# Table-mounted cherry pitter

**Who and why**
- For households that bottle, bake or freeze their own cherries. A hand-held pitter takes one cherry at a time and tires the hand. They need a hand-worked pitter that fixes to a table and keeps up with a full bucket.

**Goals**
- At least 60 cherries a minute, at no more than 40 hand movements a minute.
- Cherries are tipped in by the handful, not placed singly.
- Fruit 18 to 25 mm across, pits 7 to 11 mm.
- Fruit and pits come out at separate places. The fruit drops into a bowl up to 80 mm high that stands at table-top level.
- Working hand force no more than 80 N.

**Loads and duty**
- Survives a 200 N push on the part that the hand works, even straight down.
- Survives that part being let go at any point.
- About 20 kg of cherries a season, for ten seasons.

**Environment**
- Acid juice, washing-up water, winter storage.
- Whatever touches the fruit must suit food contact under EU 1935/2004.
- Parts that trap pulp come off for washing with one household tool.

**Must fit**
- Table tops 15 to 25 mm thick, without drilling, and hold still in use.
- Storage space: 270 mm long, 90 mm wide, 370 mm high.
- Mass no more than 1.5 kg.

**Business**
- 20,000 a year.
- Factory cost no more than 14 euros, for a shop price near 45 euros.
- Processes and suppliers are open.

# The design

**Two cherries to a push**

Sixty cherries a minute at 40 movements means more than one per movement. Two give 80, so a quarter of the seats may stay empty. Three lanes at a 33 mm pitch would make the trough about 113 mm wide, against a limit of 90; two make it 80. The pitch leaves 8 mm between two 25 mm cherries.

I drive two punches straight from a palm knob. A 2:1 lever would halve the force, but the hand would travel 110 mm for a 55 mm stroke, and it adds a link and pivots. I allow 13 N for each pit, an estimate still to be tested. With the return spring at 29 N, that makes 2 × 13 + 29 = 55 N along the stroke, so I leave the lever out.

**Getting fruit in, and out somewhere else**

The cherries roll down a trough that slopes 14°. A ridge parts them into two files, and the first of each settles in a dished seat against an abutment. A gate linked to the plunger could meter them, but it needs its own linkage. Instead the whole trough rocks on one pin. The punches press along a line 16 mm ahead of the pivot and tip it 6° forward; afterwards the heavier loading end drops it back on the frame's tail, and the jolt moves the next fruit up.

If the punches rose vertically, each stripped cherry would fall back into its seat. I lean the guide 38°, so a 55 mm stroke carries the prongs 55 × sin 38° = 34 mm forward, past the abutment and over two spouts. A wire stripper on the trough holds the fruit down; its underside is 45 mm above the seat plane. The prongs' edges rise to 48 mm and go down to 7 mm below that plane, which makes the stroke 55.

Under the seats lies a silicone membrane with 6 mm holes. The pit is pushed through, the hole closes behind it, and the membrane wipes it off the prongs. Holes of 8 mm wouldn't grip the smallest pits. The prongs are 5 mm across, since 7 mm ones would cut the silicone over an empty seat. With the trough tipped, the prongs still pass about 3.5 mm beyond it.

**A leaning guide under a palm that pushes straight down**

People will push down, not along the guide. With the plunger raised, 48 mm of guide is inside the sleeve and the knob's top is 111 mm above the sleeve's mouth. The side force is 0.616 of the push, and the two bearings carry 111/48 = 2.31 and 1.31 times that, 2.23 times the push in all. The push along the guide is 0.788, so the sleeve moves up to a friction of 0.788/2.23 = 0.35. With 30 mm of overlap the limit would be 0.20, too near dry metal on metal. Another 50 mm would raise the knob by 39 mm, to 372 mm with the clamp open, over the height limit.

The guide is 10 × 12 stainless flat bar. A round bar would need a key to stop the punches swinging. The sleeve has 0.1 mm of play across the 10, which lets prongs 37 mm away swing about 0.1/12 × 37 = 0.3 mm. Across the 12 it runs free with 0.5. At 200 N straight down the side force is 123 N; 139 mm above the floor of the guide's spring pocket, that gives 123 × 139/160 = 107 MPa.

The spring stands in that pocket: 0.9 mm stainless wire, 7.5 mm outside, 70 coils, 0.29 N/mm. Fitted at 133 mm from 179 free it gives 13 N, and 29 N at the bottom. It is slender, so a bought headed pin inside keeps it straight.

If the knob is let go at the bottom, the spring puts in (13 + 29)/2 × 0.055 = 1.2 J, about 1 J after lifting the plunger. A dog-point screw in the sleeve stops it at the end of a slot in the guide. I estimate 5 kN, still to be tested. On a 6 mm dog with a 1.6 mm lever that is 5000 × 1.6/21.2 = 377 MPa, under the 450 MPa yield of A2-70. A 5 mm dog would see about 650.

**One rod for both punches**

Two separate punches could turn or slip in their clamp. I bend one 5 mm rod into a fork whose bow butts into a groove in the plunger, so the blow doesn't rely on friction and one M4 screw holds both. The prongs are cut in the rod's own 5 mm, and a 3.8 mm neck behind them lets the fruit and the membrane go. The rod is 420 stainless, hardened so that the prongs keep their edges for about 20,000 strokes (200 kg of 6 g cherries, with some seats empty).

**Iron, tin and the 14 euros**

At 20,000 a year and 14 euros I choose green-sand castings. A pressed stainless trough would need a set of drawing dies for its seats, spouts and lugs, and welding besides. Trough, plunger, membrane plate and punch clamp are grey iron. All but the clamp are tinned after machining and painted outside; the clamp, above the fruit, is only painted. Enamel would chip where metal stops meet.

The frame is ductile iron. A 200 N push straight down acts 123 mm out from the column's weakest section, which has a modulus of about 175 mm³: 140 MPa, too near the breaking strength of common grey iron. The column is cross-ribbed, because a solid 16 × 15 bar would add about 0.14 kg and pass the mass limit.

Castings ask for draft, even walls (3.6 mm in the trough) and stock on milled faces. The sleeve is cored oversize and broached only at two bearings. Stripper and spring are formed wire, the membrane is die-cut, the swivel pad is pressed. The thumbscrew is forged and turned from mild steel, so that its tip can be peened over the pad. Screws, split pin, spring pin and headed pin are bought.

**Putting it together**

The thumbscrew goes through the lower jaw, takes the pad and is peened. The guide is pressed into the frame and pinned. The trough goes on its split pin, then the stripper, spring and headed pin. Punch and clamp are fitted to the plunger, which slides on and is kept by the stop screw. Membrane and plate slide in last from the side, and one screw from above holds them and the stripper.

**Check against the brief**

- Rate and handful feeding: to be tested. On a level ridge, a lone cherry running exactly down the middle may ride the crest and stop on the plate screw until nudged. That puts a finger under the prongs, so the crest falls 1.2 mm across its 6 mm width, to turn every cherry into a lane.
- Fruit 18 to 25 mm: to be tested. I expect fruit above about 28 mm to fall back into its seat.
- Pits 7 to 11 mm: to be tested. One that the membrane doesn't grip may ride back up, and left in the fruit it can break a tooth. So the holes are 1 mm smaller than the smallest pit, at the cost of more force. The instructions also have to warn of stray pits.
- Separate outlets: met; the pits drop at least 25 mm behind the ends of the spouts. They land on the clamp's jaw or beyond the table's edge, so all have to be caught or swept up.
- Bowl of 80 mm: the height is met, with 90 mm under the spouts when tipped. The clamp opens toward the spouts, so that both lie over the table; opened to the side, it would leave one beyond the edge. The column and the jaw keep the rim of a tall bowl almost under the spouts' ends. To be tested with common bowls.
- Hand force: missed. It is 55 N along the guide, but 70 N straight down before friction. At the bottom the bearings carry 1.18 times the push, so a friction of 0.15 makes it 55/(0.788 − 0.15 × 1.18) = 90 N, and the tight membrane holes may add to that. The return spring must be softer: 19 N at the bottom makes (2 × 13 + 19)/0.611 = 74 N, but may not free the prongs. It also leaves only 6 N for the membrane and for the punches' offset, which loads the bearings further. Trials have to find the softest spring that still frees the prongs. If the push then stays over 80 N, the lever has to come in.
- 200 N push: guide and column hold by calculation, with 107 and 140 MPa against yields of about 190 and 250 MPa. The clamp is the weak spot. Its screw stands 133 − 19 = 114 mm short of the raised knob, and the upper jaw bears up to 28 mm past the screw, so 700 N there balances 700 × 28/(114 − 28) = 228 N straight down. With 17 mm it would be only 700 × 17/(114 − 17) = 123 N. Beyond 228 N the frame can rock on the table; to be tested. A push along the guide passes 54 mm outside the table's edge, and there the screw, 14 mm inside it, balances 700 × 14/(54 × 0.788) = 230 N. At 200 N straight down the jaw's end carries 900 N. A flat 5 mm jaw would see 900 × 28/79 = 319 MPa, too near the yield of ductile iron; a rib 7 mm high on top brings that to about 90 MPa. A longer jaw would keep a straight-sided bowl out from under the spouts.
- Letting go: to be tested; the stop is only calculated. The blow bears on the slot's end with about 5000/(6 × 1.8) = 460 MPa, so the guide may dent there. It needs a harder, cold-worked bar or a broader dog.
- Ten seasons: to be tested. The 0.1 mm play may bind with dried juice, so the sleeve has a rinsing window and the guide needs food-grade oil. Thumbscrew and swivel pad are only blackened and will rust if put away wet; they need zinc plating.
- Food contact: tin, stainless and silicone in the fruit's path; migration is to be tested.
- Washing: met for plate, membrane, stripper and punch, which one cross-head screwdriver frees. The sleeve's stop screw is slotted and needs a second tool, so it must get a cross recess too. How long the screws' locking patches last is to be tested.
- Table tops: met, the clamp opens to 28 mm. Thicker worktops don't fit. Holding still is to be tested, since the raised knob stands 114 mm beyond the clamp screw.
- Size: met, about 245 × 80 × 333 mm with the clamp fully open.
- Mass: met as drawn, 1.4 kg of 1.5. Thick castings could use up the 0.1 kg, so the first ones must be weighed.
- Cost: not costed. Sand castings, the single punch rod and bought pins and screws serve it, but quotes for every piece and the assembly have to show the 14 euros before release.

**Open points**

Not yet in the model that follows:
- to settle in trials: return spring; harder guide bar or broader dog
- to add: tin on trough, plunger and membrane plate, which have only paint there; zinc on thumbscrew and swivel pad; the stop screw's cross recess

design.py (build123d, millimetres) builds the pieces and their assembly, and ends with product, the parts list, where each made piece names the folder of its shop programs. Its other words: bodies: what moves as one, the first standing still; joins: how the copies of a body hold; joints: a tree, each at 0 in the pose drawn; holds_by: the pair that keeps a setting, or hand, or load; stops: copies that meet at the end of a range; springs: their two ends; order: each copy with the way it comes from, and how far; show: about six seconds of the product at work; stands: false if it is held, hung or bolted down; mounted: what a wall, door or bench holds; set: formed after fitting; yearly: how many are made in a year; spec: the ratings, loads, sizes and flows of such a product.

FILE: design.py
"""Clamp-on double cherry stoner with a rocking trough, upright as it is used."""
from math import atan2, degrees, hypot, radians, tan

from build123d import *


DRAFT, STOCK, SIDE_STOCK = 2, 2, 1.5
M4, M4_CLEAR, M4_PITCH, M8, M8_PITCH = 4, 4.5, 0.7, 8, 1.25
PAN_D, PAN_H, STOP_HEAD, STOP_HEAD_H = 8, 3.1, 10, 3.8  # screw heads: ISO 7045 M4 and DIN 922 M8
ON_BASE = (Align.CENTER, Align.CENTER, Align.MIN)
UNDER_TOP = (Align.CENTER, Align.CENTER, Align.MAX)

# Table clamp: drawn open toward +y, then turned to open toward the spouts
JAWS = Rot(0, 0, -90)
THREAD_D, THREAD_PITCH, THREAD_L = 7.94, 1.411, 37  # 5/16-18 UNC
SCREW_Y, NUT_Z, NUT_H, NUT_D = 19, 47.5, 10.5, 17
JAW_Z, JAW_T = 90, 5
JAW_OUTLINE = [(0, 49), (9, 47), (9.5, 18), (21, 6.5), (10, -4)]  # long enough that a push straight down doesn't rock the frame
JAW_RIB_X, JAW_RIB_L, JAW_RIB_H, JAW_RIB_W = 24.5, 41, 11, 10
BACK_W, BACK_T, BACK_RIB, BACK_RIB_H = 18, 4.4, 6.5, 11.5
THUMB_D, THUMB_T, THUMB_DROP, THUMB_TURN = 22, 3.6, 50, 68
PAD_Z, PAD_D, PAD_T, PAD_DISH, PAD_FLAT, PAD_HOLE = 61, 27, 2, 1.7, 10, 4.8  # depth of the dish
TIP_D, TIP_L, PEEN_D, PEEN_H = 4.5, PAD_T + 0.3, 6.5, 1.2  # peened tip
TIP_BLANK = round(TIP_L + PEEN_H * (PEEN_D / TIP_D) ** 2, 1)

# Column and arm
SPINE = [(2.5, 93), (36, 168), (-21, 215), (-26.5, 233)]
WEB, RIB, RIB_T = 16, 15, 4.6
PIVOT = Vector(-10.5, 0, 220.5)
PIVOT_D, PIVOT_W = 13, 25
PIN_D, PIN_L, PIN_HOLE, PIN_EYE, PIN_SPREAD = 4.6, 50, 5, 10, 2.2  # ISO 1234 split pin 5 x 50, with the standard short eye
PEG_AHEAD, PEG_L, PEG_ROOT, PEG_TIP = 11, 27, 8, 4
LAND_L, LAND_W = 8, 6  # flat land between the pegs
TAIL_X = -21

# Head: z runs up the guide, from the level of the membrane
LEAN = 38
HEAD = Pos(39, 0, 203) * Rot(0, LEAN, 0)
SOCKET_Z, SOCKET_L, SOCKET_W, SOCKET_H = -14, 22, 20, 18
GUIDE_T, GUIDE_W, GUIDE_L, STROKE = 10, 12, 103, 55  # bright flat bar h9
FOOT_L, FOOT_TIGHT, CHIP_ROOM, LEAD_IN = 14, 0.05, 2, 0.4  # the guide's foot in the frame
KEY_PIN_D, KEY_PIN_L, KEY_PIN_Z = 4, 20, -5.5  # ISO 8752 spring pin through that foot
SLEEVE_T, SLEEVE_W, SLEEVE_L, COLLAR, COLLAR_L = 18, 20.5, 96, 21, 12  # the least wall that grey iron fills
KNOB_D, KNOB_H = 35.5, 15
BORE_L, BORE_T, BORE_W, CORE_UNDER = 107, 10.7, 13.4, 0.6  # cored bore, clear of the guide where it stays as cast
BEARING_L, BEARING_FROM, BEARING_TO = 12, 44, 76  # its two broached bearings, at the mouth and higher up
PLAY_T, PLAY_W = 0.1, 0.5  # the guide's broad faces keep the sleeve from turning, and its narrow ones run free
OVERLAP = GUIDE_L - STROKE  # long enough for the raised plunger to slide under a palm that pushes straight down
VENT_Z, VENT_L, VENT_W = 86, 14, 6  # the core's second print leaves a window to rinse the bore through
STOP_Z, STOP_FACE, STOP_BOSS, STOP_L, DOG_D, DOG_L = 39, 16.2, 16, 12, 6, 2.5  # upstroke stop on the far side: its short, stout dog catches a plunger that is let go
SLOT_W, SLOT_DEPTH, SLOT_L = DOG_D + 0.4, 2.2, STROKE + DOG_D + 2
SLOT_Z = STOP_Z + STROKE + DOG_D / 2 - SLOT_L / 2
POCKET_Y, POCKET_D, POCKET_L = 1, 8, 76  # the spring stands in the guide
PILOT_D, PILOT_L, PILOT_HEAD, PILOT_HEAD_H = 5, 70, 8, 2  # ISO 2341 headed pin that keeps the spring straight
SPRING_D, SPRING_WIRE, SPRING_COILS, SPRING_FREE = 7.5, 0.9, 70, 179
SPRING_L = POCKET_L + BORE_L - PILOT_HEAD_H - OVERLAP
GUIDE = HEAD * Pos(0, 0, SOCKET_Z)
PLUNGER = GUIDE * Pos(0, 0, STROKE)

# Double punch and its clamp, placed from the sleeve's mouth
REACH, STATION, SHANK_X, SHANK_Y = 33.5, 16.5, 13, 7.5
ROD_D, PUNCH_Z, CRANK_Z, CRANK, CRANK_R = 5, 7, 35, 44, 7
BOW_Z = 78  # the bow that joins the two shanks
PRONG_D, PRONG_TAPER, PRONG_SLOT, PRONG_L = 5, 8, 1.4, 4.5
NECK_D, NECK_L = 3.8, 2  # at the end of the stroke the neck behind the prongs starts at the top of the tipped membrane
EDGE_D, EDGE_LAND, EDGE_BEVEL = 3.4, 0.1, 30  # the prongs' edges stand round a cup for the pit
BEVEL_H = ((PRONG_D - EDGE_D) / 2 - EDGE_LAND) / tan(radians(EDGE_BEVEL))
NECK_Z = BEVEL_H + (PRONG_D - NECK_D) / 2 / tan(radians(PRONG_TAPER))
PRONG_H = NECK_Z + NECK_L + ROD_D - NECK_D
THROW = hypot(REACH - SHANK_X, STATION - SHANK_Y)
CLAMP_Z, CLAMP_W, CLAMP_H, CLAMP_T, CLAMP_GAP, CLAMP_SCREW_L = 75, 24, 14, 7, 1, 14
BED_X, BED_L = SHANK_X - CLAMP_GAP / 2, 23
CLAMP = Pos(-SHANK_X - CLAMP_GAP / 2, 0, CLAMP_Z) * Rot(0, -90, 0)

# Trough: x runs along its floor, from the pivot
SLOPE, ROCK, FLOOR, WALL, WALL_LEAN = 14, 6, 16.5, 3.6, 4
TROUGH = Pos(PIVOT) * Rot(0, SLOPE, 0)
TIPPED = Pos(PIVOT) * Rot(0, ROCK, 0) * Pos(-PIVOT)
SEAT_BACK = 1  # tipping carries the seats forward under the punches
SEATS = HEAD * Pos(-REACH - SEAT_BACK, 0, 0)
TROUGH_SEATS = TROUGH.inverse() * SEATS
STATIONS = [(0, STATION), (0, -STATION)]
# Mid-wall sections: x, z, droop, left, right, depth, corner radius
SCOOP = [
    (-79, FLOOR, 0, -38.5, 38.5, 24, 20.5),
    (-60, FLOOR, 0, -37.5, 37.5, 24, 20.5),
    (-40, FLOOR, 0, -36.5, 36.5, 24, 20.5),
    (TAIL_X, FLOOR, 0, -35.5, 35.5, 24, 20),
    (-1, FLOOR, 4, -35, 35, 24.5, 17.5),
    (19, 14.5, 16, -34.5, 34.5, 20.5, 13),
    (37, 6, 31, -33.5, 33.5, 14, 8.5),
]
SPOUT = [
    (37, 6, 31, 13, 33.5, 14, 8.5),
    (52, -5.5, 40, 15, 32.5, 9.5, 7.5),
    (65.5, -18.5, 45, 16, 31.5, 6.5, 6),
]
LUG_T, LUG_PLAY, LUG_HEEL, LUG_STEP = 5.5, 0.3, 15, 9
LUG_IN = PIVOT_W / 2 + LUG_PLAY
PIT_HOLE, SEAT_R, SEAT_Z = 14, 10.5, 12  # dished seats
DAM_T, DAM_H, RAMP_L = 7, 14.5, 30  # the abutment that stops rolling fruit in the seats
RIDGE_X, RIDGE_W, RIDGE_H = -45, 6, 8.5  # the ridge that parts and brakes the fruit
RIDGE_SLANT = 0.2  # its crest falls to one side, so that no cherry rides it
PIP_X, PIP_Y, PIP_Z, PIP_ROOT, PIP_TIP, PIP_L = 14.5, 30.2, -3.5, 6, 4, 13
MEMBRANE_T, MEMBRANE_W, MEMBRANE_HOLE = 2, 23, 6
PLATE_T, PLATE_W, PLATE_AHEAD, PLATE_HOLE = 5, 29, 3, 15
KEY_L, KEY_W, KEY_H = 15, 8, 1.6  # the plate's key places the membrane and limits its squeeze to a fifth
PLATE_SCREW_L, FLANGE_D, FLANGE_T = 16, 10, 1.1  # DIN 967 M4

# Stripper, placed from between the seats
WIRE_D, WIRE_R, EYE_R = 4, 5, 4.25
EYE_Z, LEG_X, LEG_Y = 7, 11.5, 2.2  # eye and legs, which stand ahead of the seats and leave the lanes free
HORN_Z, HORN_BACK, HORN_IN, HORN_OUT, HORN_TIP = 47, 12.5, 11.5, 34, 24.5
TONGUE_X, TONGUE_W, TONGUE_H, CUTTER = 3, 4.3, 3, 5  # the eye's milled seat
EYE_FLOOR, EYE_BACK, EYE_HALF = EYE_Z - WIRE_D / 2, EYE_R + WIRE_D / 2 + 0.1, TONGUE_W / 2 + CUTTER


def rounded_block(plane, length, height, width, radius, taper=DRAFT):
    """A cast block with round edges, drafted to both sides of its plane."""
    with BuildPart() as block:
        with BuildSketch(plane):
            RectangleRounded(length, height, radius + 1)
        extrude(amount=width / 2, both=True, taper=taper)
        fillet(block.faces().filter_by(plane).edges(), radius)
    return block.part


def upright(place):
    """The x-z plane of a place."""
    return Plane(place * Rot(90, 0, 0))


def table_clamp():
    nut_top = NUT_Z + NUT_H
    with BuildPart() as clamp:
        # Lobed upper jaw
        with BuildSketch(Plane.XY.offset(JAW_Z)) as jaw:
            Polygon(*[(-x, y) for x, y in JAW_OUTLINE], *JAW_OUTLINE[:0:-1], align=None)
            fillet(jaw.vertices(), 6)
        extrude(amount=JAW_T)
        fillet(clamp.edges().filter_by(Plane.XY), 1.5)
        # Back, bent round into both jaws
        with BuildPart() as back:
            with BuildSketch(Plane.YZ):
                with BuildLine():
                    top, bottom = JAW_Z + JAW_T / 2, nut_top - 3
                    FilletPolyline((8, top), (-1, top), (-1, bottom), (SCREW_Y - 6, bottom), radius=[6.5, 4.5])
                    offset(amount=BACK_T / 2)
                make_face()
            extrude(amount=BACK_W / 2, both=True)
            fillet(back.faces().filter_by(Plane.YZ).edges(), 1.5)
        fillet(clamp.edges(Select.NEW), 1.5)
        # Rib round the back: one half, turned by the draft, and its mirror image
        with BuildPart() as rib:
            with BuildSketch(Plane.YZ.rotated((0, 0, -DRAFT))) as side:
                Polygon((-1, top + 2), (1 - BACK_RIB_H, top + 1.5), (-BACK_RIB_H, NUT_Z - 5.5), (2.5, NUT_Z - 6),
                        (SCREW_Y - 6, NUT_Z + 1), (SCREW_Y - 6, bottom), (-1, bottom), align=None)
                fillet(side.vertices().sort_by(Axis.Y)[:2], 8)
                fillet(side.vertices().filter_by_position(Axis.Y, top, top + 1.8), 4)
            extrude(amount=BACK_RIB / 2, both=True)
            flank = rib.faces().sort_by(Axis.X)[-1]
            fillet([e for e in flank.edges() if e.center().Y < -2 or e.center().Z < NUT_Z], 2.4)
            split(bisect_by=Plane.YZ)
            mirror(about=Plane.YZ)
        # Boss for the thumbscrew
        with BuildPart() as nut:
            with BuildSketch(Plane.XY.offset(nut_top)):
                with Locations((0, SCREW_Y - 3)):
                    SlotCenterToCenter(6, NUT_D + 1.5, rotation=90)
            extrude(amount=-NUT_H, taper=5)
            fillet(nut.edges().filter_by(Plane.XY), 1.2)
    return clamp.part


def cross_section(size):
    a, b, t = WEB / 2, RIB / 2, RIB_T / 2
    quarter = [(a, t - 0.2), (t + 0.4, t + 0.2), (t - 0.2, b)]
    half = quarter + [(-x, y) for x, y in reversed(quarter)]
    with BuildSketch() as section:
        Polygon(*half, *[(-x, -y) for x, y in half], align=None)
        fillet(section.vertices(), 2)
        scale(by=size)
    return section.face()


def column():
    """The cross-ribbed column and arm, flared at the foot, and the tail that the trough rests on."""
    tail = TROUGH * Pos(TAIL_X, 0, FLOOR - WALL / 2)
    with BuildPart() as bar:
        with BuildLine(Plane.XZ) as spine:
            FilletPolyline(*SPINE, radius=[20, 25])
        path = spine.wire()

        def at(t, size=1):
            return Plane(path @ t, x_dir=Vector(0, 1, 0).cross(path % t), z_dir=path % t) * cross_section(size)

        sweep(at(0.1), path.trim(0.1, 0.84))
        loft([Pos(SPINE[0][0] - 0.5, 0, JAW_Z + 2) * cross_section(1.35), at(0.045, 1.07), at(0.1)])
        loft([at(0.84), at(0.9), at(0.96, 0.9), tail * cross_section(0.48)])
        fillet(bar.faces().sort_by_distance(tail.position)[0].edges(), 0.5)
    return bar.part


def frame_casting():
    with BuildPart() as frame:
        add([JAWS * table_clamp(), column()])
        # Rib that stiffens the long upper jaw
        add(rounded_block(upright(Pos(JAW_RIB_X, 0, JAW_Z + 1 + JAW_RIB_H / 2)), JAW_RIB_L, JAW_RIB_H, JAW_RIB_W, 1.5))
        # Pivot boss, with stock on its ends
        with BuildSketch(upright(TROUGH)):
            Circle(PIVOT_D / 2 + 0.5)
        extrude(amount=PIVOT_W / 2 + SIDE_STOCK, both=True, taper=DRAFT)
        # Fin on the arm, with the pegs that stop the tipped trough
        add(rounded_block(upright(SEATS * Pos(5, 0, SOCKET_Z - 6)), 44, 11, RIB_T + 0.8, 1.5))
        land = TIPPED * SEATS * Pos(PEG_AHEAD, 0, -KEY_H - PLATE_T)
        with BuildPart() as pegs:
            with BuildSketch(upright(land * Pos(0, 0, -PEG_ROOT / 2 - 0.3))):
                Circle(PEG_ROOT / 2)
            extrude(amount=PEG_L, both=True, taper=degrees(atan2(PEG_ROOT - PEG_TIP, 2 * PEG_L)))
            fillet(pegs.faces().filter_by(Plane.XZ).edges(), 1.5)
            with BuildSketch(land):
                RectangleRounded(LAND_L, LAND_W, 2)
            extrude(amount=-PEG_ROOT, taper=-5)
        # Boss for the guide, with stock on its top
        add(rounded_block(upright(HEAD * Pos(0, 0, SOCKET_Z + (STOCK - SOCKET_H) / 2)), SOCKET_L, SOCKET_H + STOCK, SOCKET_W, 3))
        fillet(frame.edges(Select.NEW), 1.2)
    return frame.part


def make_frame():
    with BuildPart() as frame:
        add(frame_casting())
        with Locations(GUIDE):
            Box(SOCKET_L + 4, SOCKET_W + 4, 2 * STOCK, align=ON_BASE, mode=Mode.SUBTRACT)
        with Locations(JAWS * Pos(0, SCREW_Y, NUT_Z + NUT_H)):
            Hole(THREAD_D / 2, NUT_H + 1)
        with Locations(upright(TROUGH)):
            Cylinder(PIN_HOLE / 2, PIVOT_W, mode=Mode.SUBTRACT)
        with Locations(*[upright(TROUGH).offset(side * (PIVOT_W / 2 + SIDE_STOCK)) for side in (1, -1)]):
            Cylinder(PIVOT_D / 2 + 1, 2 * SIDE_STOCK, mode=Mode.SUBTRACT)
        # Socket for the guide, and the hole for its pin
        with Locations(GUIDE):
            Box(GUIDE_T - FOOT_TIGHT, GUIDE_W - FOOT_TIGHT, FOOT_L, align=UNDER_TOP, mode=Mode.SUBTRACT)
            Hole(GUIDE_T / 2 - 0.25, FOOT_L + CHIP_ROOM)
        with Locations(GUIDE * Pos(SOCKET_L / 2, 0, KEY_PIN_Z) * Rot(0, 90, 0)):
            Hole(KEY_PIN_D / 2, KEY_PIN_L + 1)
    return frame.part


def station(row):
    x, z, droop = row[:3]
    return Plane(Pos(x, 0, z) * Rot(0, droop, 0) * Plane.YZ.location)


def channel(row, filled=False):
    """The trough's U-shaped wall at one section, or all that lies within its middle line."""
    left, right, depth, radius = row[3:]
    lean = depth * tan(radians(WALL_LEAN))
    with BuildSketch() as section:
        with BuildLine():
            FilletPolyline((left, depth), (left + lean, 0), (right - lean, 0), (right, depth), radius=radius)
            if filled:
                Line((left, depth), (right, depth))
            else:
                offset(amount=WALL / 2)
        make_face()
    return station(row) * section.face()


def scoop(filled=False):
    """The loading end, closed by a round heel, and the two spouts."""
    x, z, _, _, half, _, radius = SCOOP[0]
    flat = half - radius - 1
    corner_axis = Axis((x, flat, z), (0, 0, 1))
    with BuildPart() as shell:
        loft([channel(row, filled) for row in SCOOP])
        corner = split(channel(SCOOP[0], filled), Plane.XZ.offset(-flat), Keep.BOTTOM, mode=Mode.PRIVATE)
        mirror(revolve(corner, corner_axis, 90), Plane.XZ)
        extrude(corner.rotate(corner_axis, 90), 2 * flat, dir=(0, -1, 0))
        mirror(loft([channel(row, filled) for row in SPOUT]), Plane.XZ)
    return shell.part


def ramp():
    """The spouts' inner walls start level with the abutment, so that the fruit slides on over them."""
    with BuildPart() as room:
        with BuildSketch(station(SPOUT[0]).offset(-1)):
            with Locations((0, DAM_H)):
                Rectangle(2 * SPOUT[-1][3] + 2 * WALL, DAM_H, align=(Align.CENTER, Align.MIN))
        extrude(amount=RAMP_L)
    return room.part


def trough_casting():
    with BuildPart() as trough:
        add(scoop())
        add(ramp(), mode=Mode.SUBTRACT)
        # Flat pad for the membrane
        with BuildPart():
            with BuildSketch(Plane(TROUGH_SEATS)):
                SlotCenterToCenter(2 * STATION, MEMBRANE_W, rotation=90)
            with BuildSketch(Plane(Pos(0, 0, 9) * TROUGH_SEATS)):
                SlotCenterToCenter(2 * STATION, MEMBRANE_W + 2, rotation=90)
            loft()
            loft([channel(row, filled=True) for row in SCOOP], mode=Mode.SUBTRACT)
        # Abutment across the roots of the spouts
        root = SCOOP[-1]
        extrude(channel((*root[:5], DAM_H, root[6]), filled=True), DAM_T, dir=-station(root).z_dir)
        fillet([e for e in trough.edges(Select.NEW) if e.center().X < root[0] - 1], 2)
        # Ridge down the middle, which also carries the stripper
        with BuildPart() as ridge:
            with BuildSketch(upright(Pos(0, RIDGE_W / 2, RIDGE_SLANT * RIDGE_W / 2))):
                Polygon((RIDGE_X, FLOOR + 0.5), (1, FLOOR + 0.5), (19, FLOOR - 2), (34, FLOOR - 8.5), (35.5, FLOOR - 4), (1, FLOOR + RIDGE_H), align=None)
            extrude(amount=RIDGE_W * hypot(1, RIDGE_SLANT), dir=(0, -1, -RIDGE_SLANT))
            fillet(ridge.edges().filter_by(Plane.XZ).sort_by(SortBy.LENGTH)[-2:], 0.8)
        # Pips that keep the membrane plate from turning
        with Locations(*[Pos((TROUGH_SEATS * Pos(PIP_X, y, PIP_Z)).position) for y in (PIP_Y, -PIP_Y)]):
            with BuildPart(mode=Mode.PRIVATE) as pip:
                Cone(PIP_TIP / 2, PIP_ROOT / 2, PIP_L, align=ON_BASE)
                fillet(pip.edges().sort_by(Axis.Z)[0], 1)
            add(pip.part)
        # Dished seats
        with Locations(TROUGH_SEATS * Pos(0, 0, SEAT_Z)):
            with Locations(*STATIONS):
                Sphere(SEAT_R, arc_size1=-55, align=None, mode=Mode.SUBTRACT)
        # Lugs, with stock on their inner faces
        with BuildPart() as lug:
            with BuildSketch(Plane.XZ.offset(LUG_IN - SIDE_STOCK)):
                with BuildLine():
                    front, under = (PIVOT_D / 2, 0), (-5.6, -3.3)
                    ThreePointArc(front, (0, -PIVOT_D / 2), under)
                    Polyline(under, (-LUG_HEEL, FLOOR), (PIVOT_D / 2 + 0.4, FLOOR), front)
                make_face()
            extrude(amount=LUG_T + SIDE_STOCK)
            draft(lug.faces().filter_by(Plane.XZ), Plane.XY.offset(PIVOT_D / 2), -1)
            fillet(lug.faces().sort_by(SortBy.AREA)[-2:].edges().filter_by_position(Axis.Z, -PIVOT_D, FLOOR - 1), 1.2)
            mirror(about=Plane.XZ)
        fillet(trough.edges(Select.NEW), 2)
    return trough.part


def make_trough():
    with BuildPart() as trough:
        add(trough_casting())
        with Locations(TROUGH_SEATS * Pos(0, 0, SEAT_Z)):
            with Locations(*STATIONS):
                Hole(PIT_HOLE / 2, SEAT_Z + 1)
        # Seat for the stripper's eye, which straddles a tongue and cannot turn
        with BuildPart(mode=Mode.SUBTRACT):
            with BuildSketch(TROUGH_SEATS * Pos(-EYE_BACK, 0, EYE_FLOOR)):
                RectangleRounded(EYE_BACK + LEG_X + CUTTER / 2, 2 * EYE_HALF, CUTTER / 2, align=(Align.MIN, Align.CENTER))
            extrude(amount=DAM_H + 2)
            with BuildSketch(TROUGH_SEATS * Pos(TONGUE_X, 0, EYE_FLOOR)):
                Rectangle(LEG_X + CUTTER, TONGUE_W, align=(Align.MIN, Align.CENTER))
                with Locations((LEG_X - TONGUE_X, 0)):
                    Rectangle(CUTTER, TONGUE_W + CUTTER, align=(Align.MIN, Align.CENTER))
                with Locations(*[(LEG_X - TONGUE_X, side * (EYE_HALF - CUTTER / 2)) for side in (1, -1)]):
                    Circle(CUTTER / 2, mode=Mode.SUBTRACT)
            extrude(amount=TONGUE_H, mode=Mode.SUBTRACT)
        with Locations(TROUGH_SEATS * Pos(0, 0, EYE_Z)):
            Hole(M4_CLEAR / 2, EYE_Z + 1)
        with Locations(Plane.XZ):
            Cylinder(PIN_HOLE / 2, PIN_L, mode=Mode.SUBTRACT)
        with Locations((0, 0, LUG_STEP)):
            Box(2 * LUG_HEEL, 2 * LUG_IN, LUG_STEP + PIVOT_D, align=UNDER_TOP, mode=Mode.SUBTRACT)
    return trough.part


def membrane_outline():
    """Each hole stretches round a pit and wipes it off the prongs."""
    with BuildSketch() as outline:
        SlotCenterToCenter(2 * STATION, MEMBRANE_W, rotation=90)
        RectangleRounded(KEY_L, KEY_W, 2, mode=Mode.SUBTRACT)
        with Locations(*STATIONS):
            Circle(MEMBRANE_HOLE / 2, mode=Mode.SUBTRACT)
    return outline.face()


def make_membrane():
    with BuildPart() as membrane:
        extrude(membrane_outline(), MEMBRANE_T, dir=(0, 0, 1))
    return membrane.part

def plate_casting():
    with BuildPart() as plate:
        with BuildSketch():
            with Locations((PLATE_AHEAD, 0)):
                SlotCenterToCenter(2 * STATION, PLATE_W, rotation=90)
        extrude(amount=-PLATE_T, taper=5)
        fillet(plate.edges().group_by(Axis.Z)[0], 1.5)
        with Locations(*STATIONS):
            Cone(PLATE_HOLE / 2 + 0.8, PLATE_HOLE / 2, PLATE_T, align=UNDER_TOP, mode=Mode.SUBTRACT)
        with BuildSketch():
            RectangleRounded(KEY_L, KEY_W, 2)
        extrude(amount=KEY_H, taper=DRAFT)
    return plate.part


def make_membrane_plate():
    with BuildPart() as plate:
        add(plate_casting())
        Hole(M4 / 2)
    return plate.part


def bent_rod(path, d):
    with BuildPart() as rod:
        with BuildSketch(Plane(path @ 0, z_dir=path % 0)):
            Circle(d / 2)
        sweep(path=path)
    return rod.part


def stripper_path():
    """From horn to horn, by two legs and the eye. The horns are open toward the guide, so that the punch's cranks pass."""
    with BuildLine() as path:
        FilletPolyline((SEAT_BACK, HORN_TIP, HORN_Z), (-HORN_BACK, HORN_OUT, HORN_Z), (-HORN_BACK, HORN_IN, HORN_Z),
                       (LEG_X, LEG_Y, HORN_Z), (LEG_X, EYE_R, EYE_Z), (0, EYE_R, EYE_Z), radius=WIRE_R)
        mirror(about=Plane.XZ)
        ThreePointArc((0, EYE_R, EYE_Z), (-EYE_R, 0, EYE_Z), (0, -EYE_R, EYE_Z))
    return path.wire()


def make_stripper():
    return bent_rod(stripper_path(), WIRE_D)


def make_guide():
    with BuildPart() as guide:
        with Locations((0, 0, -FOOT_L)):
            Box(GUIDE_T, GUIDE_W, FOOT_L + GUIDE_L, align=ON_BASE)
        chamfer(guide.edges().filter_by(Plane.XY), LEAD_IN)
        with Locations((0, POCKET_Y, GUIDE_L)):
            CounterSinkHole(POCKET_D / 2, POCKET_D / 2 + LEAD_IN, POCKET_L, 90)
        with Locations(Pos(0, 0, KEY_PIN_Z) * Rot(0, 90, 0)):
            Hole(KEY_PIN_D / 2)
        # Closed slot: its upper end stops the rising plunger
        with BuildSketch(Plane.XZ.offset(GUIDE_W / 2)):
            with Locations((0, SLOT_Z)):
                SlotOverall(SLOT_L, SLOT_W, rotation=90)
        extrude(amount=-SLOT_DEPTH, mode=Mode.SUBTRACT)
    return guide.part

def bore_core():
    """The sleeve's bore and its window as cast, with stock on the two bearings."""
    with BuildPart() as core:
        Box(GUIDE_T - CORE_UNDER, GUIDE_W - CORE_UNDER, BEARING_TO, align=ON_BASE)
        for start, end in ((BEARING_L, BEARING_FROM), (BEARING_TO, BORE_L)):
            with Locations((0, 0, start)):
                Box(BORE_T, BORE_W, end - start, align=ON_BASE)
        with BuildSketch(Plane.YZ):
            with Locations((0, VENT_Z)):
                SlotOverall(VENT_L, VENT_W, rotation=90)
        extrude(amount=SLEEVE_T)
    return core.part


def plunger_body():
    with BuildPart() as plunger:
        # Sleeve, and the collar at its mouth
        add(rounded_block(upright(Pos(0, 0, SLEEVE_L / 2 + 5)), SLEEVE_T, SLEEVE_L + 2, SLEEVE_W, 2.5, taper=1))
        add(rounded_block(upright(Pos(0, 0, COLLAR_L / 2)), COLLAR, COLLAR_L, COLLAR, 1.5))
        # Palm knob, blended into the sleeve
        with BuildSketch(Plane.YZ.shift_origin((0, 0, SLEEVE_L))) as knob:
            Polygon((0, -0.5), (KNOB_D / 2, 2), (KNOB_D / 2, KNOB_H - 3), (6, KNOB_H), (0, KNOB_H + 0.2), align=None)
            fillet(knob.vertices().group_by(Axis.X)[-1], 4.5)
        revolve(axis=Axis.Z)
        fillet(plunger.edges(Select.NEW), 2)
        # Boss for the stop screw and bed for the punch, with stock on their faces
        with BuildSketch(Plane.XZ):
            with Locations((0, STOP_Z)):
                Circle(STOP_BOSS / 2 + 0.5)
        extrude(amount=STOP_FACE + SIDE_STOCK, taper=DRAFT)
        add(rounded_block(upright(Pos(4.5 - BED_X - STOCK, 0, CLAMP_Z + (BED_L - CLAMP_H) / 2)), 9, BED_L, CLAMP_W - 1, 1))
    return plunger.part


def make_plunger():
    with BuildPart() as plunger:
        add(plunger_body())
        add(bore_core(), mode=Mode.SUBTRACT)
        Box(GUIDE_T + PLAY_T, GUIDE_W + PLAY_W, BEARING_TO, align=ON_BASE, mode=Mode.SUBTRACT)
        # Bed, with the groove that the punch's bow butts into, and the clamp screw's thread
        with Locations(Pos(-BED_X, 0, CLAMP_Z + (BED_L - CLAMP_H) / 2) * Rot(0, -90, 0)):
            Box(BED_L + 1, CLAMP_W, 2 * STOCK, align=ON_BASE, mode=Mode.SUBTRACT)
        add(bent_rod(punch_path(), ROD_D), mode=Mode.SUBTRACT)
        with Locations(Pos(-BED_X, 0, CLAMP_Z) * Rot(0, -90, 0)):
            Hole(M4 / 2, BED_X)
        with Locations(Plane.XZ.offset(STOP_FACE + SIDE_STOCK) * Pos(0, STOP_Z)):
            CounterBoreHole(M8 / 2, STOP_BOSS / 2 + 1, SIDE_STOCK, STOP_FACE)
    return plunger.part


def make_return_spring():
    with BuildPart() as spring:
        with BuildSketch():
            Circle(SPRING_D / 2)
            Circle(SPRING_D / 2 - SPRING_WIRE, mode=Mode.SUBTRACT)
        extrude(amount=SPRING_L)
    return spring.part


def punch_path():
    """From prongs to prongs: one rod makes both punches, so that neither can turn in the clamp."""
    shank, knee = (-SHANK_X, SHANK_Y), CRANK_Z + THROW / tan(radians(CRANK))
    with BuildLine() as path:
        FilletPolyline((-REACH, STATION, PUNCH_Z), (-REACH, STATION, CRANK_Z), (*shank, knee), (*shank, BOW_Z), radius=CRANK_R)
        mirror(about=Plane.XZ)
        ThreePointArc((*shank, BOW_Z), (-SHANK_X, 0, BOW_Z + SHANK_Y), (-SHANK_X, -SHANK_Y, BOW_Z))
    return path.wire()


def prongs():
    """Four prongs, bevelled inside and out, that taper back to a neck in the rod and leave the fruit freely."""
    with BuildPart() as head:
        with BuildSketch(Plane.XZ):
            Polygon((0, EDGE_D / 2), (EDGE_D / 2, 0), (EDGE_D / 2 + EDGE_LAND, 0), (PRONG_D / 2, BEVEL_H),
                    (NECK_D / 2, NECK_Z), (NECK_D / 2, NECK_Z + NECK_L), (ROD_D / 2, PRONG_H), (0, PRONG_H), align=None)
        revolve(axis=Axis.Z)
        for turn in (0, 90):
            Box(PRONG_D + 1, PRONG_SLOT, PRONG_L, rotation=(0, 0, turn), align=ON_BASE, mode=Mode.SUBTRACT)
    return head.part


def make_punch():
    with BuildPart() as punch:
        add(bent_rod(punch_path(), ROD_D))
        with Locations(*[(-REACH, y, PUNCH_Z) for _, y in STATIONS]):
            Cylinder(ROD_D / 2 + 1, PRONG_H, align=ON_BASE, mode=Mode.SUBTRACT)
            add(prongs())
    return punch.part


def punch_clamp_casting():
    with BuildPart() as clamp:
        add(rounded_block(Plane.XY.offset(CLAMP_T / 2), CLAMP_H, CLAMP_W, CLAMP_T, 1))
        add(CLAMP.inverse() * bent_rod(punch_path(), ROD_D), mode=Mode.SUBTRACT)
    return clamp.part


def make_punch_clamp():
    with BuildPart() as clamp:
        add(punch_clamp_casting())
        Hole(M4_CLEAR / 2)
    return clamp.part


def thumb_head():
    with BuildPart() as head:
        with Locations(upright(Pos(0, 0, -THUMB_DROP))):
            Cylinder(THUMB_D / 2, THUMB_T)
        fillet(head.edges().filter_by(GeomType.CIRCLE), 1.6)
        with Locations((0, 0, -THREAD_L)):
            Cone(THUMB_T / 2 - 0.3, THREAD_D / 2, 12, align=UNDER_TOP)
    return head.part


def make_thumbscrew(peened=True):
    with BuildPart() as screw:
        Cylinder(THREAD_D / 2, THREAD_L, align=UNDER_TOP)
        chamfer(screw.edges().group_by(Axis.Z)[-1], 0.8)
        Cylinder(TIP_D / 2, TIP_L if peened else TIP_BLANK, align=ON_BASE)
        if peened:
            with Locations((0, 0, TIP_L)):
                Cylinder(PEEN_D / 2, PEEN_H, align=ON_BASE)
        add(thumb_head())
    return screw.part


def pad_section(inner, outer):
    with BuildSketch(Plane.XZ) as section:
        with BuildLine():
            FilletPolyline((inner, 0), (PAD_FLAT / 2, 0), (PAD_D / 2 - 2, PAD_DISH), (outer, PAD_DISH), radius=5)
            offset(amount=PAD_T, side=Side.LEFT)
        make_face()
    return section.sketch


def make_swivel_pad():
    with BuildPart() as pad:
        revolve(pad_section(PAD_HOLE / 2, PAD_D / 2), Axis.Z)
    return pad.part


def make_split_pin():
    """Half-round wire, bent to an eye; the legs are eased apart beyond the second lug."""
    grip, eye = 2 * (LUG_IN + LUG_T) - 1.2, PIN_EYE - PIN_D / 2
    with BuildPart() as pin:
        with BuildLine(Plane.XZ) as half:
            FilletPolyline((0, eye), (3.2, eye), (0, -0.3), (0, -grip), (PIN_SPREAD, -PIN_L), radius=[2, 6, 8])
        with BuildSketch(Plane.YZ):
            with Locations((0, eye)):
                Circle(PIN_D / 2)
            split(bisect_by=Plane.XZ.offset(-eye), keep=Keep.BOTTOM)
        sweep(path=half.wire())
        mirror(about=Plane.YZ)
    return pin.part


def make_screw(length):
    with BuildPart() as screw:
        Cylinder(PAN_D / 2, PAN_H, align=ON_BASE)
        fillet(screw.edges().sort_by(Axis.Z)[-1], 1.8)
        Cylinder(M4 / 2, length, align=UNDER_TOP)
    return screw.part


def make_plate_screw():
    with BuildPart() as screw:
        add(make_screw(PLATE_SCREW_L))
        Cylinder(FLANGE_D / 2, FLANGE_T, align=ON_BASE)
    return screw.part


def make_stop_screw():
    with BuildPart() as screw:
        Cylinder(STOP_HEAD / 2, STOP_HEAD_H, align=ON_BASE)
        fillet(screw.edges().sort_by(Axis.Z)[-1], 0.6)
        with Locations((0, 0, STOP_HEAD_H)):
            Box(STOP_HEAD, 1.2, 1.9, align=UNDER_TOP, mode=Mode.SUBTRACT)
        Cylinder(M8 / 2, STOP_L - DOG_L, align=UNDER_TOP)
        Cylinder(DOG_D / 2, STOP_L, align=UNDER_TOP)
    return screw.part


def make_spring_pilot():
    with BuildPart() as pilot:
        Cylinder(PILOT_HEAD / 2, PILOT_HEAD_H, align=ON_BASE)
        Cylinder(PILOT_D / 2, PILOT_L, align=UNDER_TOP)
        chamfer(pilot.edges().sort_by(Axis.Z)[0], 1)
    return pilot.part


def make_guide_pin():
    with BuildPart() as pin:
        Cylinder(KEY_PIN_D / 2, KEY_PIN_L, align=UNDER_TOP)
        Hole(KEY_PIN_D / 2 - 0.8)
    return pin.part


if __name__ == "__main__":
    screw_tip = JAWS * Pos(0, SCREW_Y, PAD_Z)
    assembly = Compound(children=[
        Location() * make_frame(),  # Frame-1
        screw_tip * Rot(0, 0, THUMB_TURN) * make_thumbscrew(),  # Thumbscrew-1
        screw_tip * make_swivel_pad(),  # Swivel pad-1
        GUIDE * make_guide(),  # Guide-1
        GUIDE * Pos(SOCKET_L / 2, 0, KEY_PIN_Z) * Rot(0, 90, 0) * make_guide_pin(),  # Guide pin-1
        TROUGH * make_trough(),  # Trough-1
        SEATS * Pos(0, 0, -(KEY_H + MEMBRANE_T) / 2) * make_membrane(),  # Membrane-1
        SEATS * Pos(0, 0, -KEY_H) * make_membrane_plate(),  # Membrane plate-1
        SEATS * make_stripper(),  # Stripper-1
        SEATS * Pos(0, 0, EYE_Z + WIRE_D / 2) * make_plate_screw(),  # Plate screw-1
        Pos(PIVOT) * Rot(90, 0, 0) * Pos(0, 0, LUG_IN + LUG_T) * Rot(0, 0, 72) * make_split_pin(),  # Split pin-1
        GUIDE * Pos(0, POCKET_Y, GUIDE_L - POCKET_L) * make_return_spring(),  # Return spring-1
        PLUNGER * Pos(0, POCKET_Y, BORE_L - PILOT_HEAD_H) * make_spring_pilot(),  # Spring pilot-1
        PLUNGER * make_plunger(),  # Plunger-1
        PLUNGER * make_punch(),  # Punch-1
        PLUNGER * CLAMP * make_punch_clamp(),  # Punch clamp-1
        PLUNGER * CLAMP * Pos(0, 0, CLAMP_T) * make_screw(CLAMP_SCREW_L),  # Clamp screw-1
        PLUNGER * Pos(0, -STOP_FACE, STOP_Z) * Rot(90, 0, 0) * make_stop_screw(),  # Stop screw-1
    ])


def spot(place, x=0, y=0, z=0):
    return list((place * Pos(x, y, z)).position)


GREEN, BROWN = "#56766a paint", "#5e514b paint"
DULL = "dark grey steel"  # unpolished stainless
STAINLESS = {"material": "stainless steel 304", "finish": DULL}  # fasteners of grade A2, the screws with a locking patch to DIN 267-28
UP_GUIDE = list(Plane(HEAD).z_dir)
FORWARD = list(Plane(HEAD).x_dir)
DOWN_GUIDE, BACKWARD = [-v for v in UP_GUIDE], [-v for v in FORWARD]
TURN_PER_MM = 360 / THREAD_PITCH
CLAMP_OPEN, CLAMP_SHUT = (NUT_Z + NUT_H - PAD_Z) * TURN_PER_MM, (JAW_Z - PAD_Z - PAD_DISH - PAD_T) * TURN_PER_MM

product = {
    "name": "Clamp-on double cherry stoner",
    "yearly": 20000,
    "pieces": {
        "Frame": {"folder": "frame", "material": "ductile iron", "finish": GREEN, "threads": [
            {"male": False, "d": THREAD_D, "pitch": THREAD_PITCH, "from": spot(JAWS, y=SCREW_Y, z=NUT_Z), "to": spot(JAWS, y=SCREW_Y, z=NUT_Z + NUT_H)}]},
        "Thumbscrew": {"folder": "thumbscrew", "material": "mild steel S235", "finish": "blackened steel", "set": True, "threads": [
            {"male": True, "d": THREAD_D, "pitch": THREAD_PITCH, "from": [0, 0, 0], "to": [0, 0, -THREAD_L]}]},
        "Swivel pad": {"folder": "swivel_pad", "material": "structural steel S355", "finish": "blackened steel"},
        "Guide": {"folder": "guide", "material": "stainless steel 304", "finish": DULL},
        "Trough": {"folder": "trough", "material": "cast iron", "finish": GREEN},
        "Membrane": {"folder": "membrane", "material": "silicone", "finish": "#5a2a24 rubber"},
        "Membrane plate": {"folder": "membrane_plate", "material": "cast iron", "finish": BROWN},
        "Stripper": {"folder": "stripper", "material": "stainless steel 304", "finish": DULL},
        "Plunger": {"folder": "plunger", "material": "cast iron", "finish": GREEN},
        "Return spring": {"folder": "return_spring", "material": "stainless spring steel 301", "finish": "steel"},
        "Punch": {"folder": "punch", "material": "stainless steel 420", "finish": DULL},
        "Punch clamp": {"folder": "punch_clamp", "material": "cast iron", "finish": BROWN},
        "Plate screw": {"bought": f"DIN 967 flanged pan head screw M4 x {PLATE_SCREW_L}", **STAINLESS, "grams": 3, "threads": [
            {"male": True, "d": M4, "pitch": M4_PITCH, "from": [0, 0, 0], "to": [0, 0, -PLATE_SCREW_L]}]},
        "Clamp screw": {"bought": f"ISO7045 M4x{CLAMP_SCREW_L}", **STAINLESS},
        "Stop screw": {"bought": f"DIN 922 dog point screw M8 x {STOP_L}, dog {DOG_D} x {DOG_L}, A2-70", **STAINLESS, "grams": 6, "threads": [
            {"male": True, "d": M8, "pitch": M8_PITCH, "from": [0, 0, 0], "to": [0, 0, DOG_L - STOP_L]}]},
        "Guide pin": {"bought": f"ISO 8752 spring pin {KEY_PIN_D} x {KEY_PIN_L}", **STAINLESS, "grams": 1.3},
        "Spring pilot": {"bought": f"ISO 2341 headed pin {PILOT_D} x {PILOT_L}", **STAINLESS, "grams": 12},
        "Split pin": {"bought": f"split pin {PIN_HOLE} x {PIN_L}", **STAINLESS, "grams": 8, "set": True},
    },
    "bodies": {
        "frame": ["Frame-1", "Guide-1", "Guide pin-1"],
        "thumbscrew": ["Thumbscrew-1"],
        "pad": ["Swivel pad-1"],
        "trough": ["Trough-1", "Membrane-1", "Membrane plate-1", "Stripper-1", "Plate screw-1"],
        "pin": ["Split pin-1"],
        "plunger": ["Plunger-1", "Punch-1", "Punch clamp-1", "Clamp screw-1", "Stop screw-1", "Spring pilot-1",
                    "Return spring-1"],  # the spring's foot stays in the guide
    },
    "joins": [["Guide-1", "Frame-1", "press"], ["Guide pin-1", "Frame-1", "press"], ["Punch-1", "Punch clamp-1", "clamp"]],
    "joints": [
        {"name": "plunge", "type": "slide", "on": "frame", "moves": "plunger", "at": spot(PLUNGER), "axis": DOWN_GUIDE, "range": [0, STROKE]},
        {"name": "rock", "type": "hinge", "on": "frame", "moves": "trough", "at": list(PIVOT), "axis": [0, 1, 0], "range": [0, ROCK], "holds_by": "load"},
        {"name": "pin", "type": "hinge", "on": "trough", "moves": "pin", "at": list(PIVOT), "axis": [0, 1, 0]},
        {"name": "clamp", "type": "screw", "on": "frame", "moves": "thumbscrew", "at": spot(JAWS, y=SCREW_Y, z=NUT_Z), "axis": [0, 0, 1], "pitch": THREAD_PITCH, "range": [CLAMP_OPEN, CLAMP_SHUT]},
        {"name": "swivel", "type": "hinge", "on": "thumbscrew", "moves": "pad", "at": spot(JAWS, y=SCREW_Y, z=PAD_Z), "axis": [0, 0, 1]},
    ],
    "stops": [
        {"joint": "plunge", "at": 0, "between": ["Stop screw-1", "Guide-1"]},
        {"joint": "plunge", "at": STROKE, "between": ["Plunger-1", "Frame-1"]},
        {"joint": "rock", "at": 0, "between": ["Trough-1", "Frame-1"]},
        {"joint": "rock", "at": ROCK, "between": ["Membrane plate-1", "Frame-1"]},
        {"joint": "clamp", "at": CLAMP_OPEN, "between": ["Swivel pad-1", "Frame-1"]},
        {"joint": "clamp", "at": CLAMP_SHUT, "between": ["Swivel pad-1", "Frame-1"]},
    ],
    "springs": [{"copy": "Return spring-1", "from": ["frame", spot(GUIDE, 0, POCKET_Y, GUIDE_L - POCKET_L)],
                 "to": ["plunger", spot(PLUNGER, 0, POCKET_Y, BORE_L - PILOT_HEAD_H)]}],
    "order": [
        {"put": ["Frame-1"]},
        {"put": ["Thumbscrew-1"], "from": [0, 0, -1], "travel": 30},
        {"put": ["Swivel pad-1"], "path": [[0, 0, 8], [40, 0, 0]]},
        {"put": ["Guide-1"], "from": UP_GUIDE, "travel": 20},
        {"put": ["Guide pin-1"], "from": FORWARD, "travel": 25},
        {"put": ["Trough-1"], "from": UP_GUIDE, "travel": 125},
        {"put": ["Split pin-1"], "from": [0, -1, 0], "travel": 55},
        {"put": ["Stripper-1"], "from": UP_GUIDE, "travel": 30},
        {"put": ["Return spring-1"], "from": UP_GUIDE, "travel": 80},
        {"put": ["Spring pilot-1"], "from": UP_GUIDE, "travel": 80},
        {"group": "plunger", "steps": [
            {"put": ["Plunger-1"]},
            {"put": ["Punch-1"], "from": BACKWARD, "travel": 20},
            {"put": ["Punch clamp-1"], "from": BACKWARD, "travel": 30},
            {"put": ["Clamp screw-1"], "from": BACKWARD, "travel": 25}]},
        {"put": ["@plunger"], "from": UP_GUIDE, "travel": 115},
        {"put": ["Stop screw-1"], "from": [0, -1, 0], "travel": 15},
        # Plate and membrane go in last, from the side: one screw from above frees them for washing
        {"group": "plate", "steps": [
            {"put": ["Membrane plate-1"]},
            {"put": ["Membrane-1"], "from": UP_GUIDE, "travel": 10}]},
        {"put": ["@plate"], "path": [[2.3 * v for v in DOWN_GUIDE], [2 * v for v in FORWARD], [0, -70, 0]]},
        {"put": ["Plate screw-1"], "from": UP_GUIDE, "travel": 25},
    ],
    "show": [
        {"move": {"clamp": 1080}, "seconds": 1.5},
        *2 * [
            {"move": {"plunge": STROKE - 26}, "seconds": 0.5},
            {"move": {"plunge": STROKE, "rock": ROCK}, "seconds": 0.6},
            {"move": {"plunge": STROKE - 26, "rock": 0}, "seconds": 0.6},
            {"move": {"plunge": 0}, "seconds": 0.6}],
    ],
    "stands": False,
    "mounted": ["Frame-1"],
    "spec": {
        "size": [245, 80, 330],
        "grams": 1400,
        "work": [{"drive": "plunge", "by": "hand", "out": "plunge", "travel": STROKE, "newtons": 55}],
        "loads": [{"on": "Plunger-1", "newtons": 250, "way": DOWN_GUIDE, "at": spot(PLUNGER, z=SLEEVE_L + KNOB_H)},
                  *[{"on": "Punch-1", "newtons": 115, "way": UP_GUIDE, "at": spot(PLUNGER, -REACH, y, PUNCH_Z)} for _, y in STATIONS],
                  {"on": "Swivel pad-1", "newtons": 700, "way": [0, 0, -1], "at": spot(JAWS, y=SCREW_Y, z=PAD_Z + PAD_DISH + PAD_T)},
                  {"on": "Trough-1", "newtons": 5, "way": [0, 0, -1], "at": spot(TROUGH, x=-60, z=FLOOR)}],
    },
}
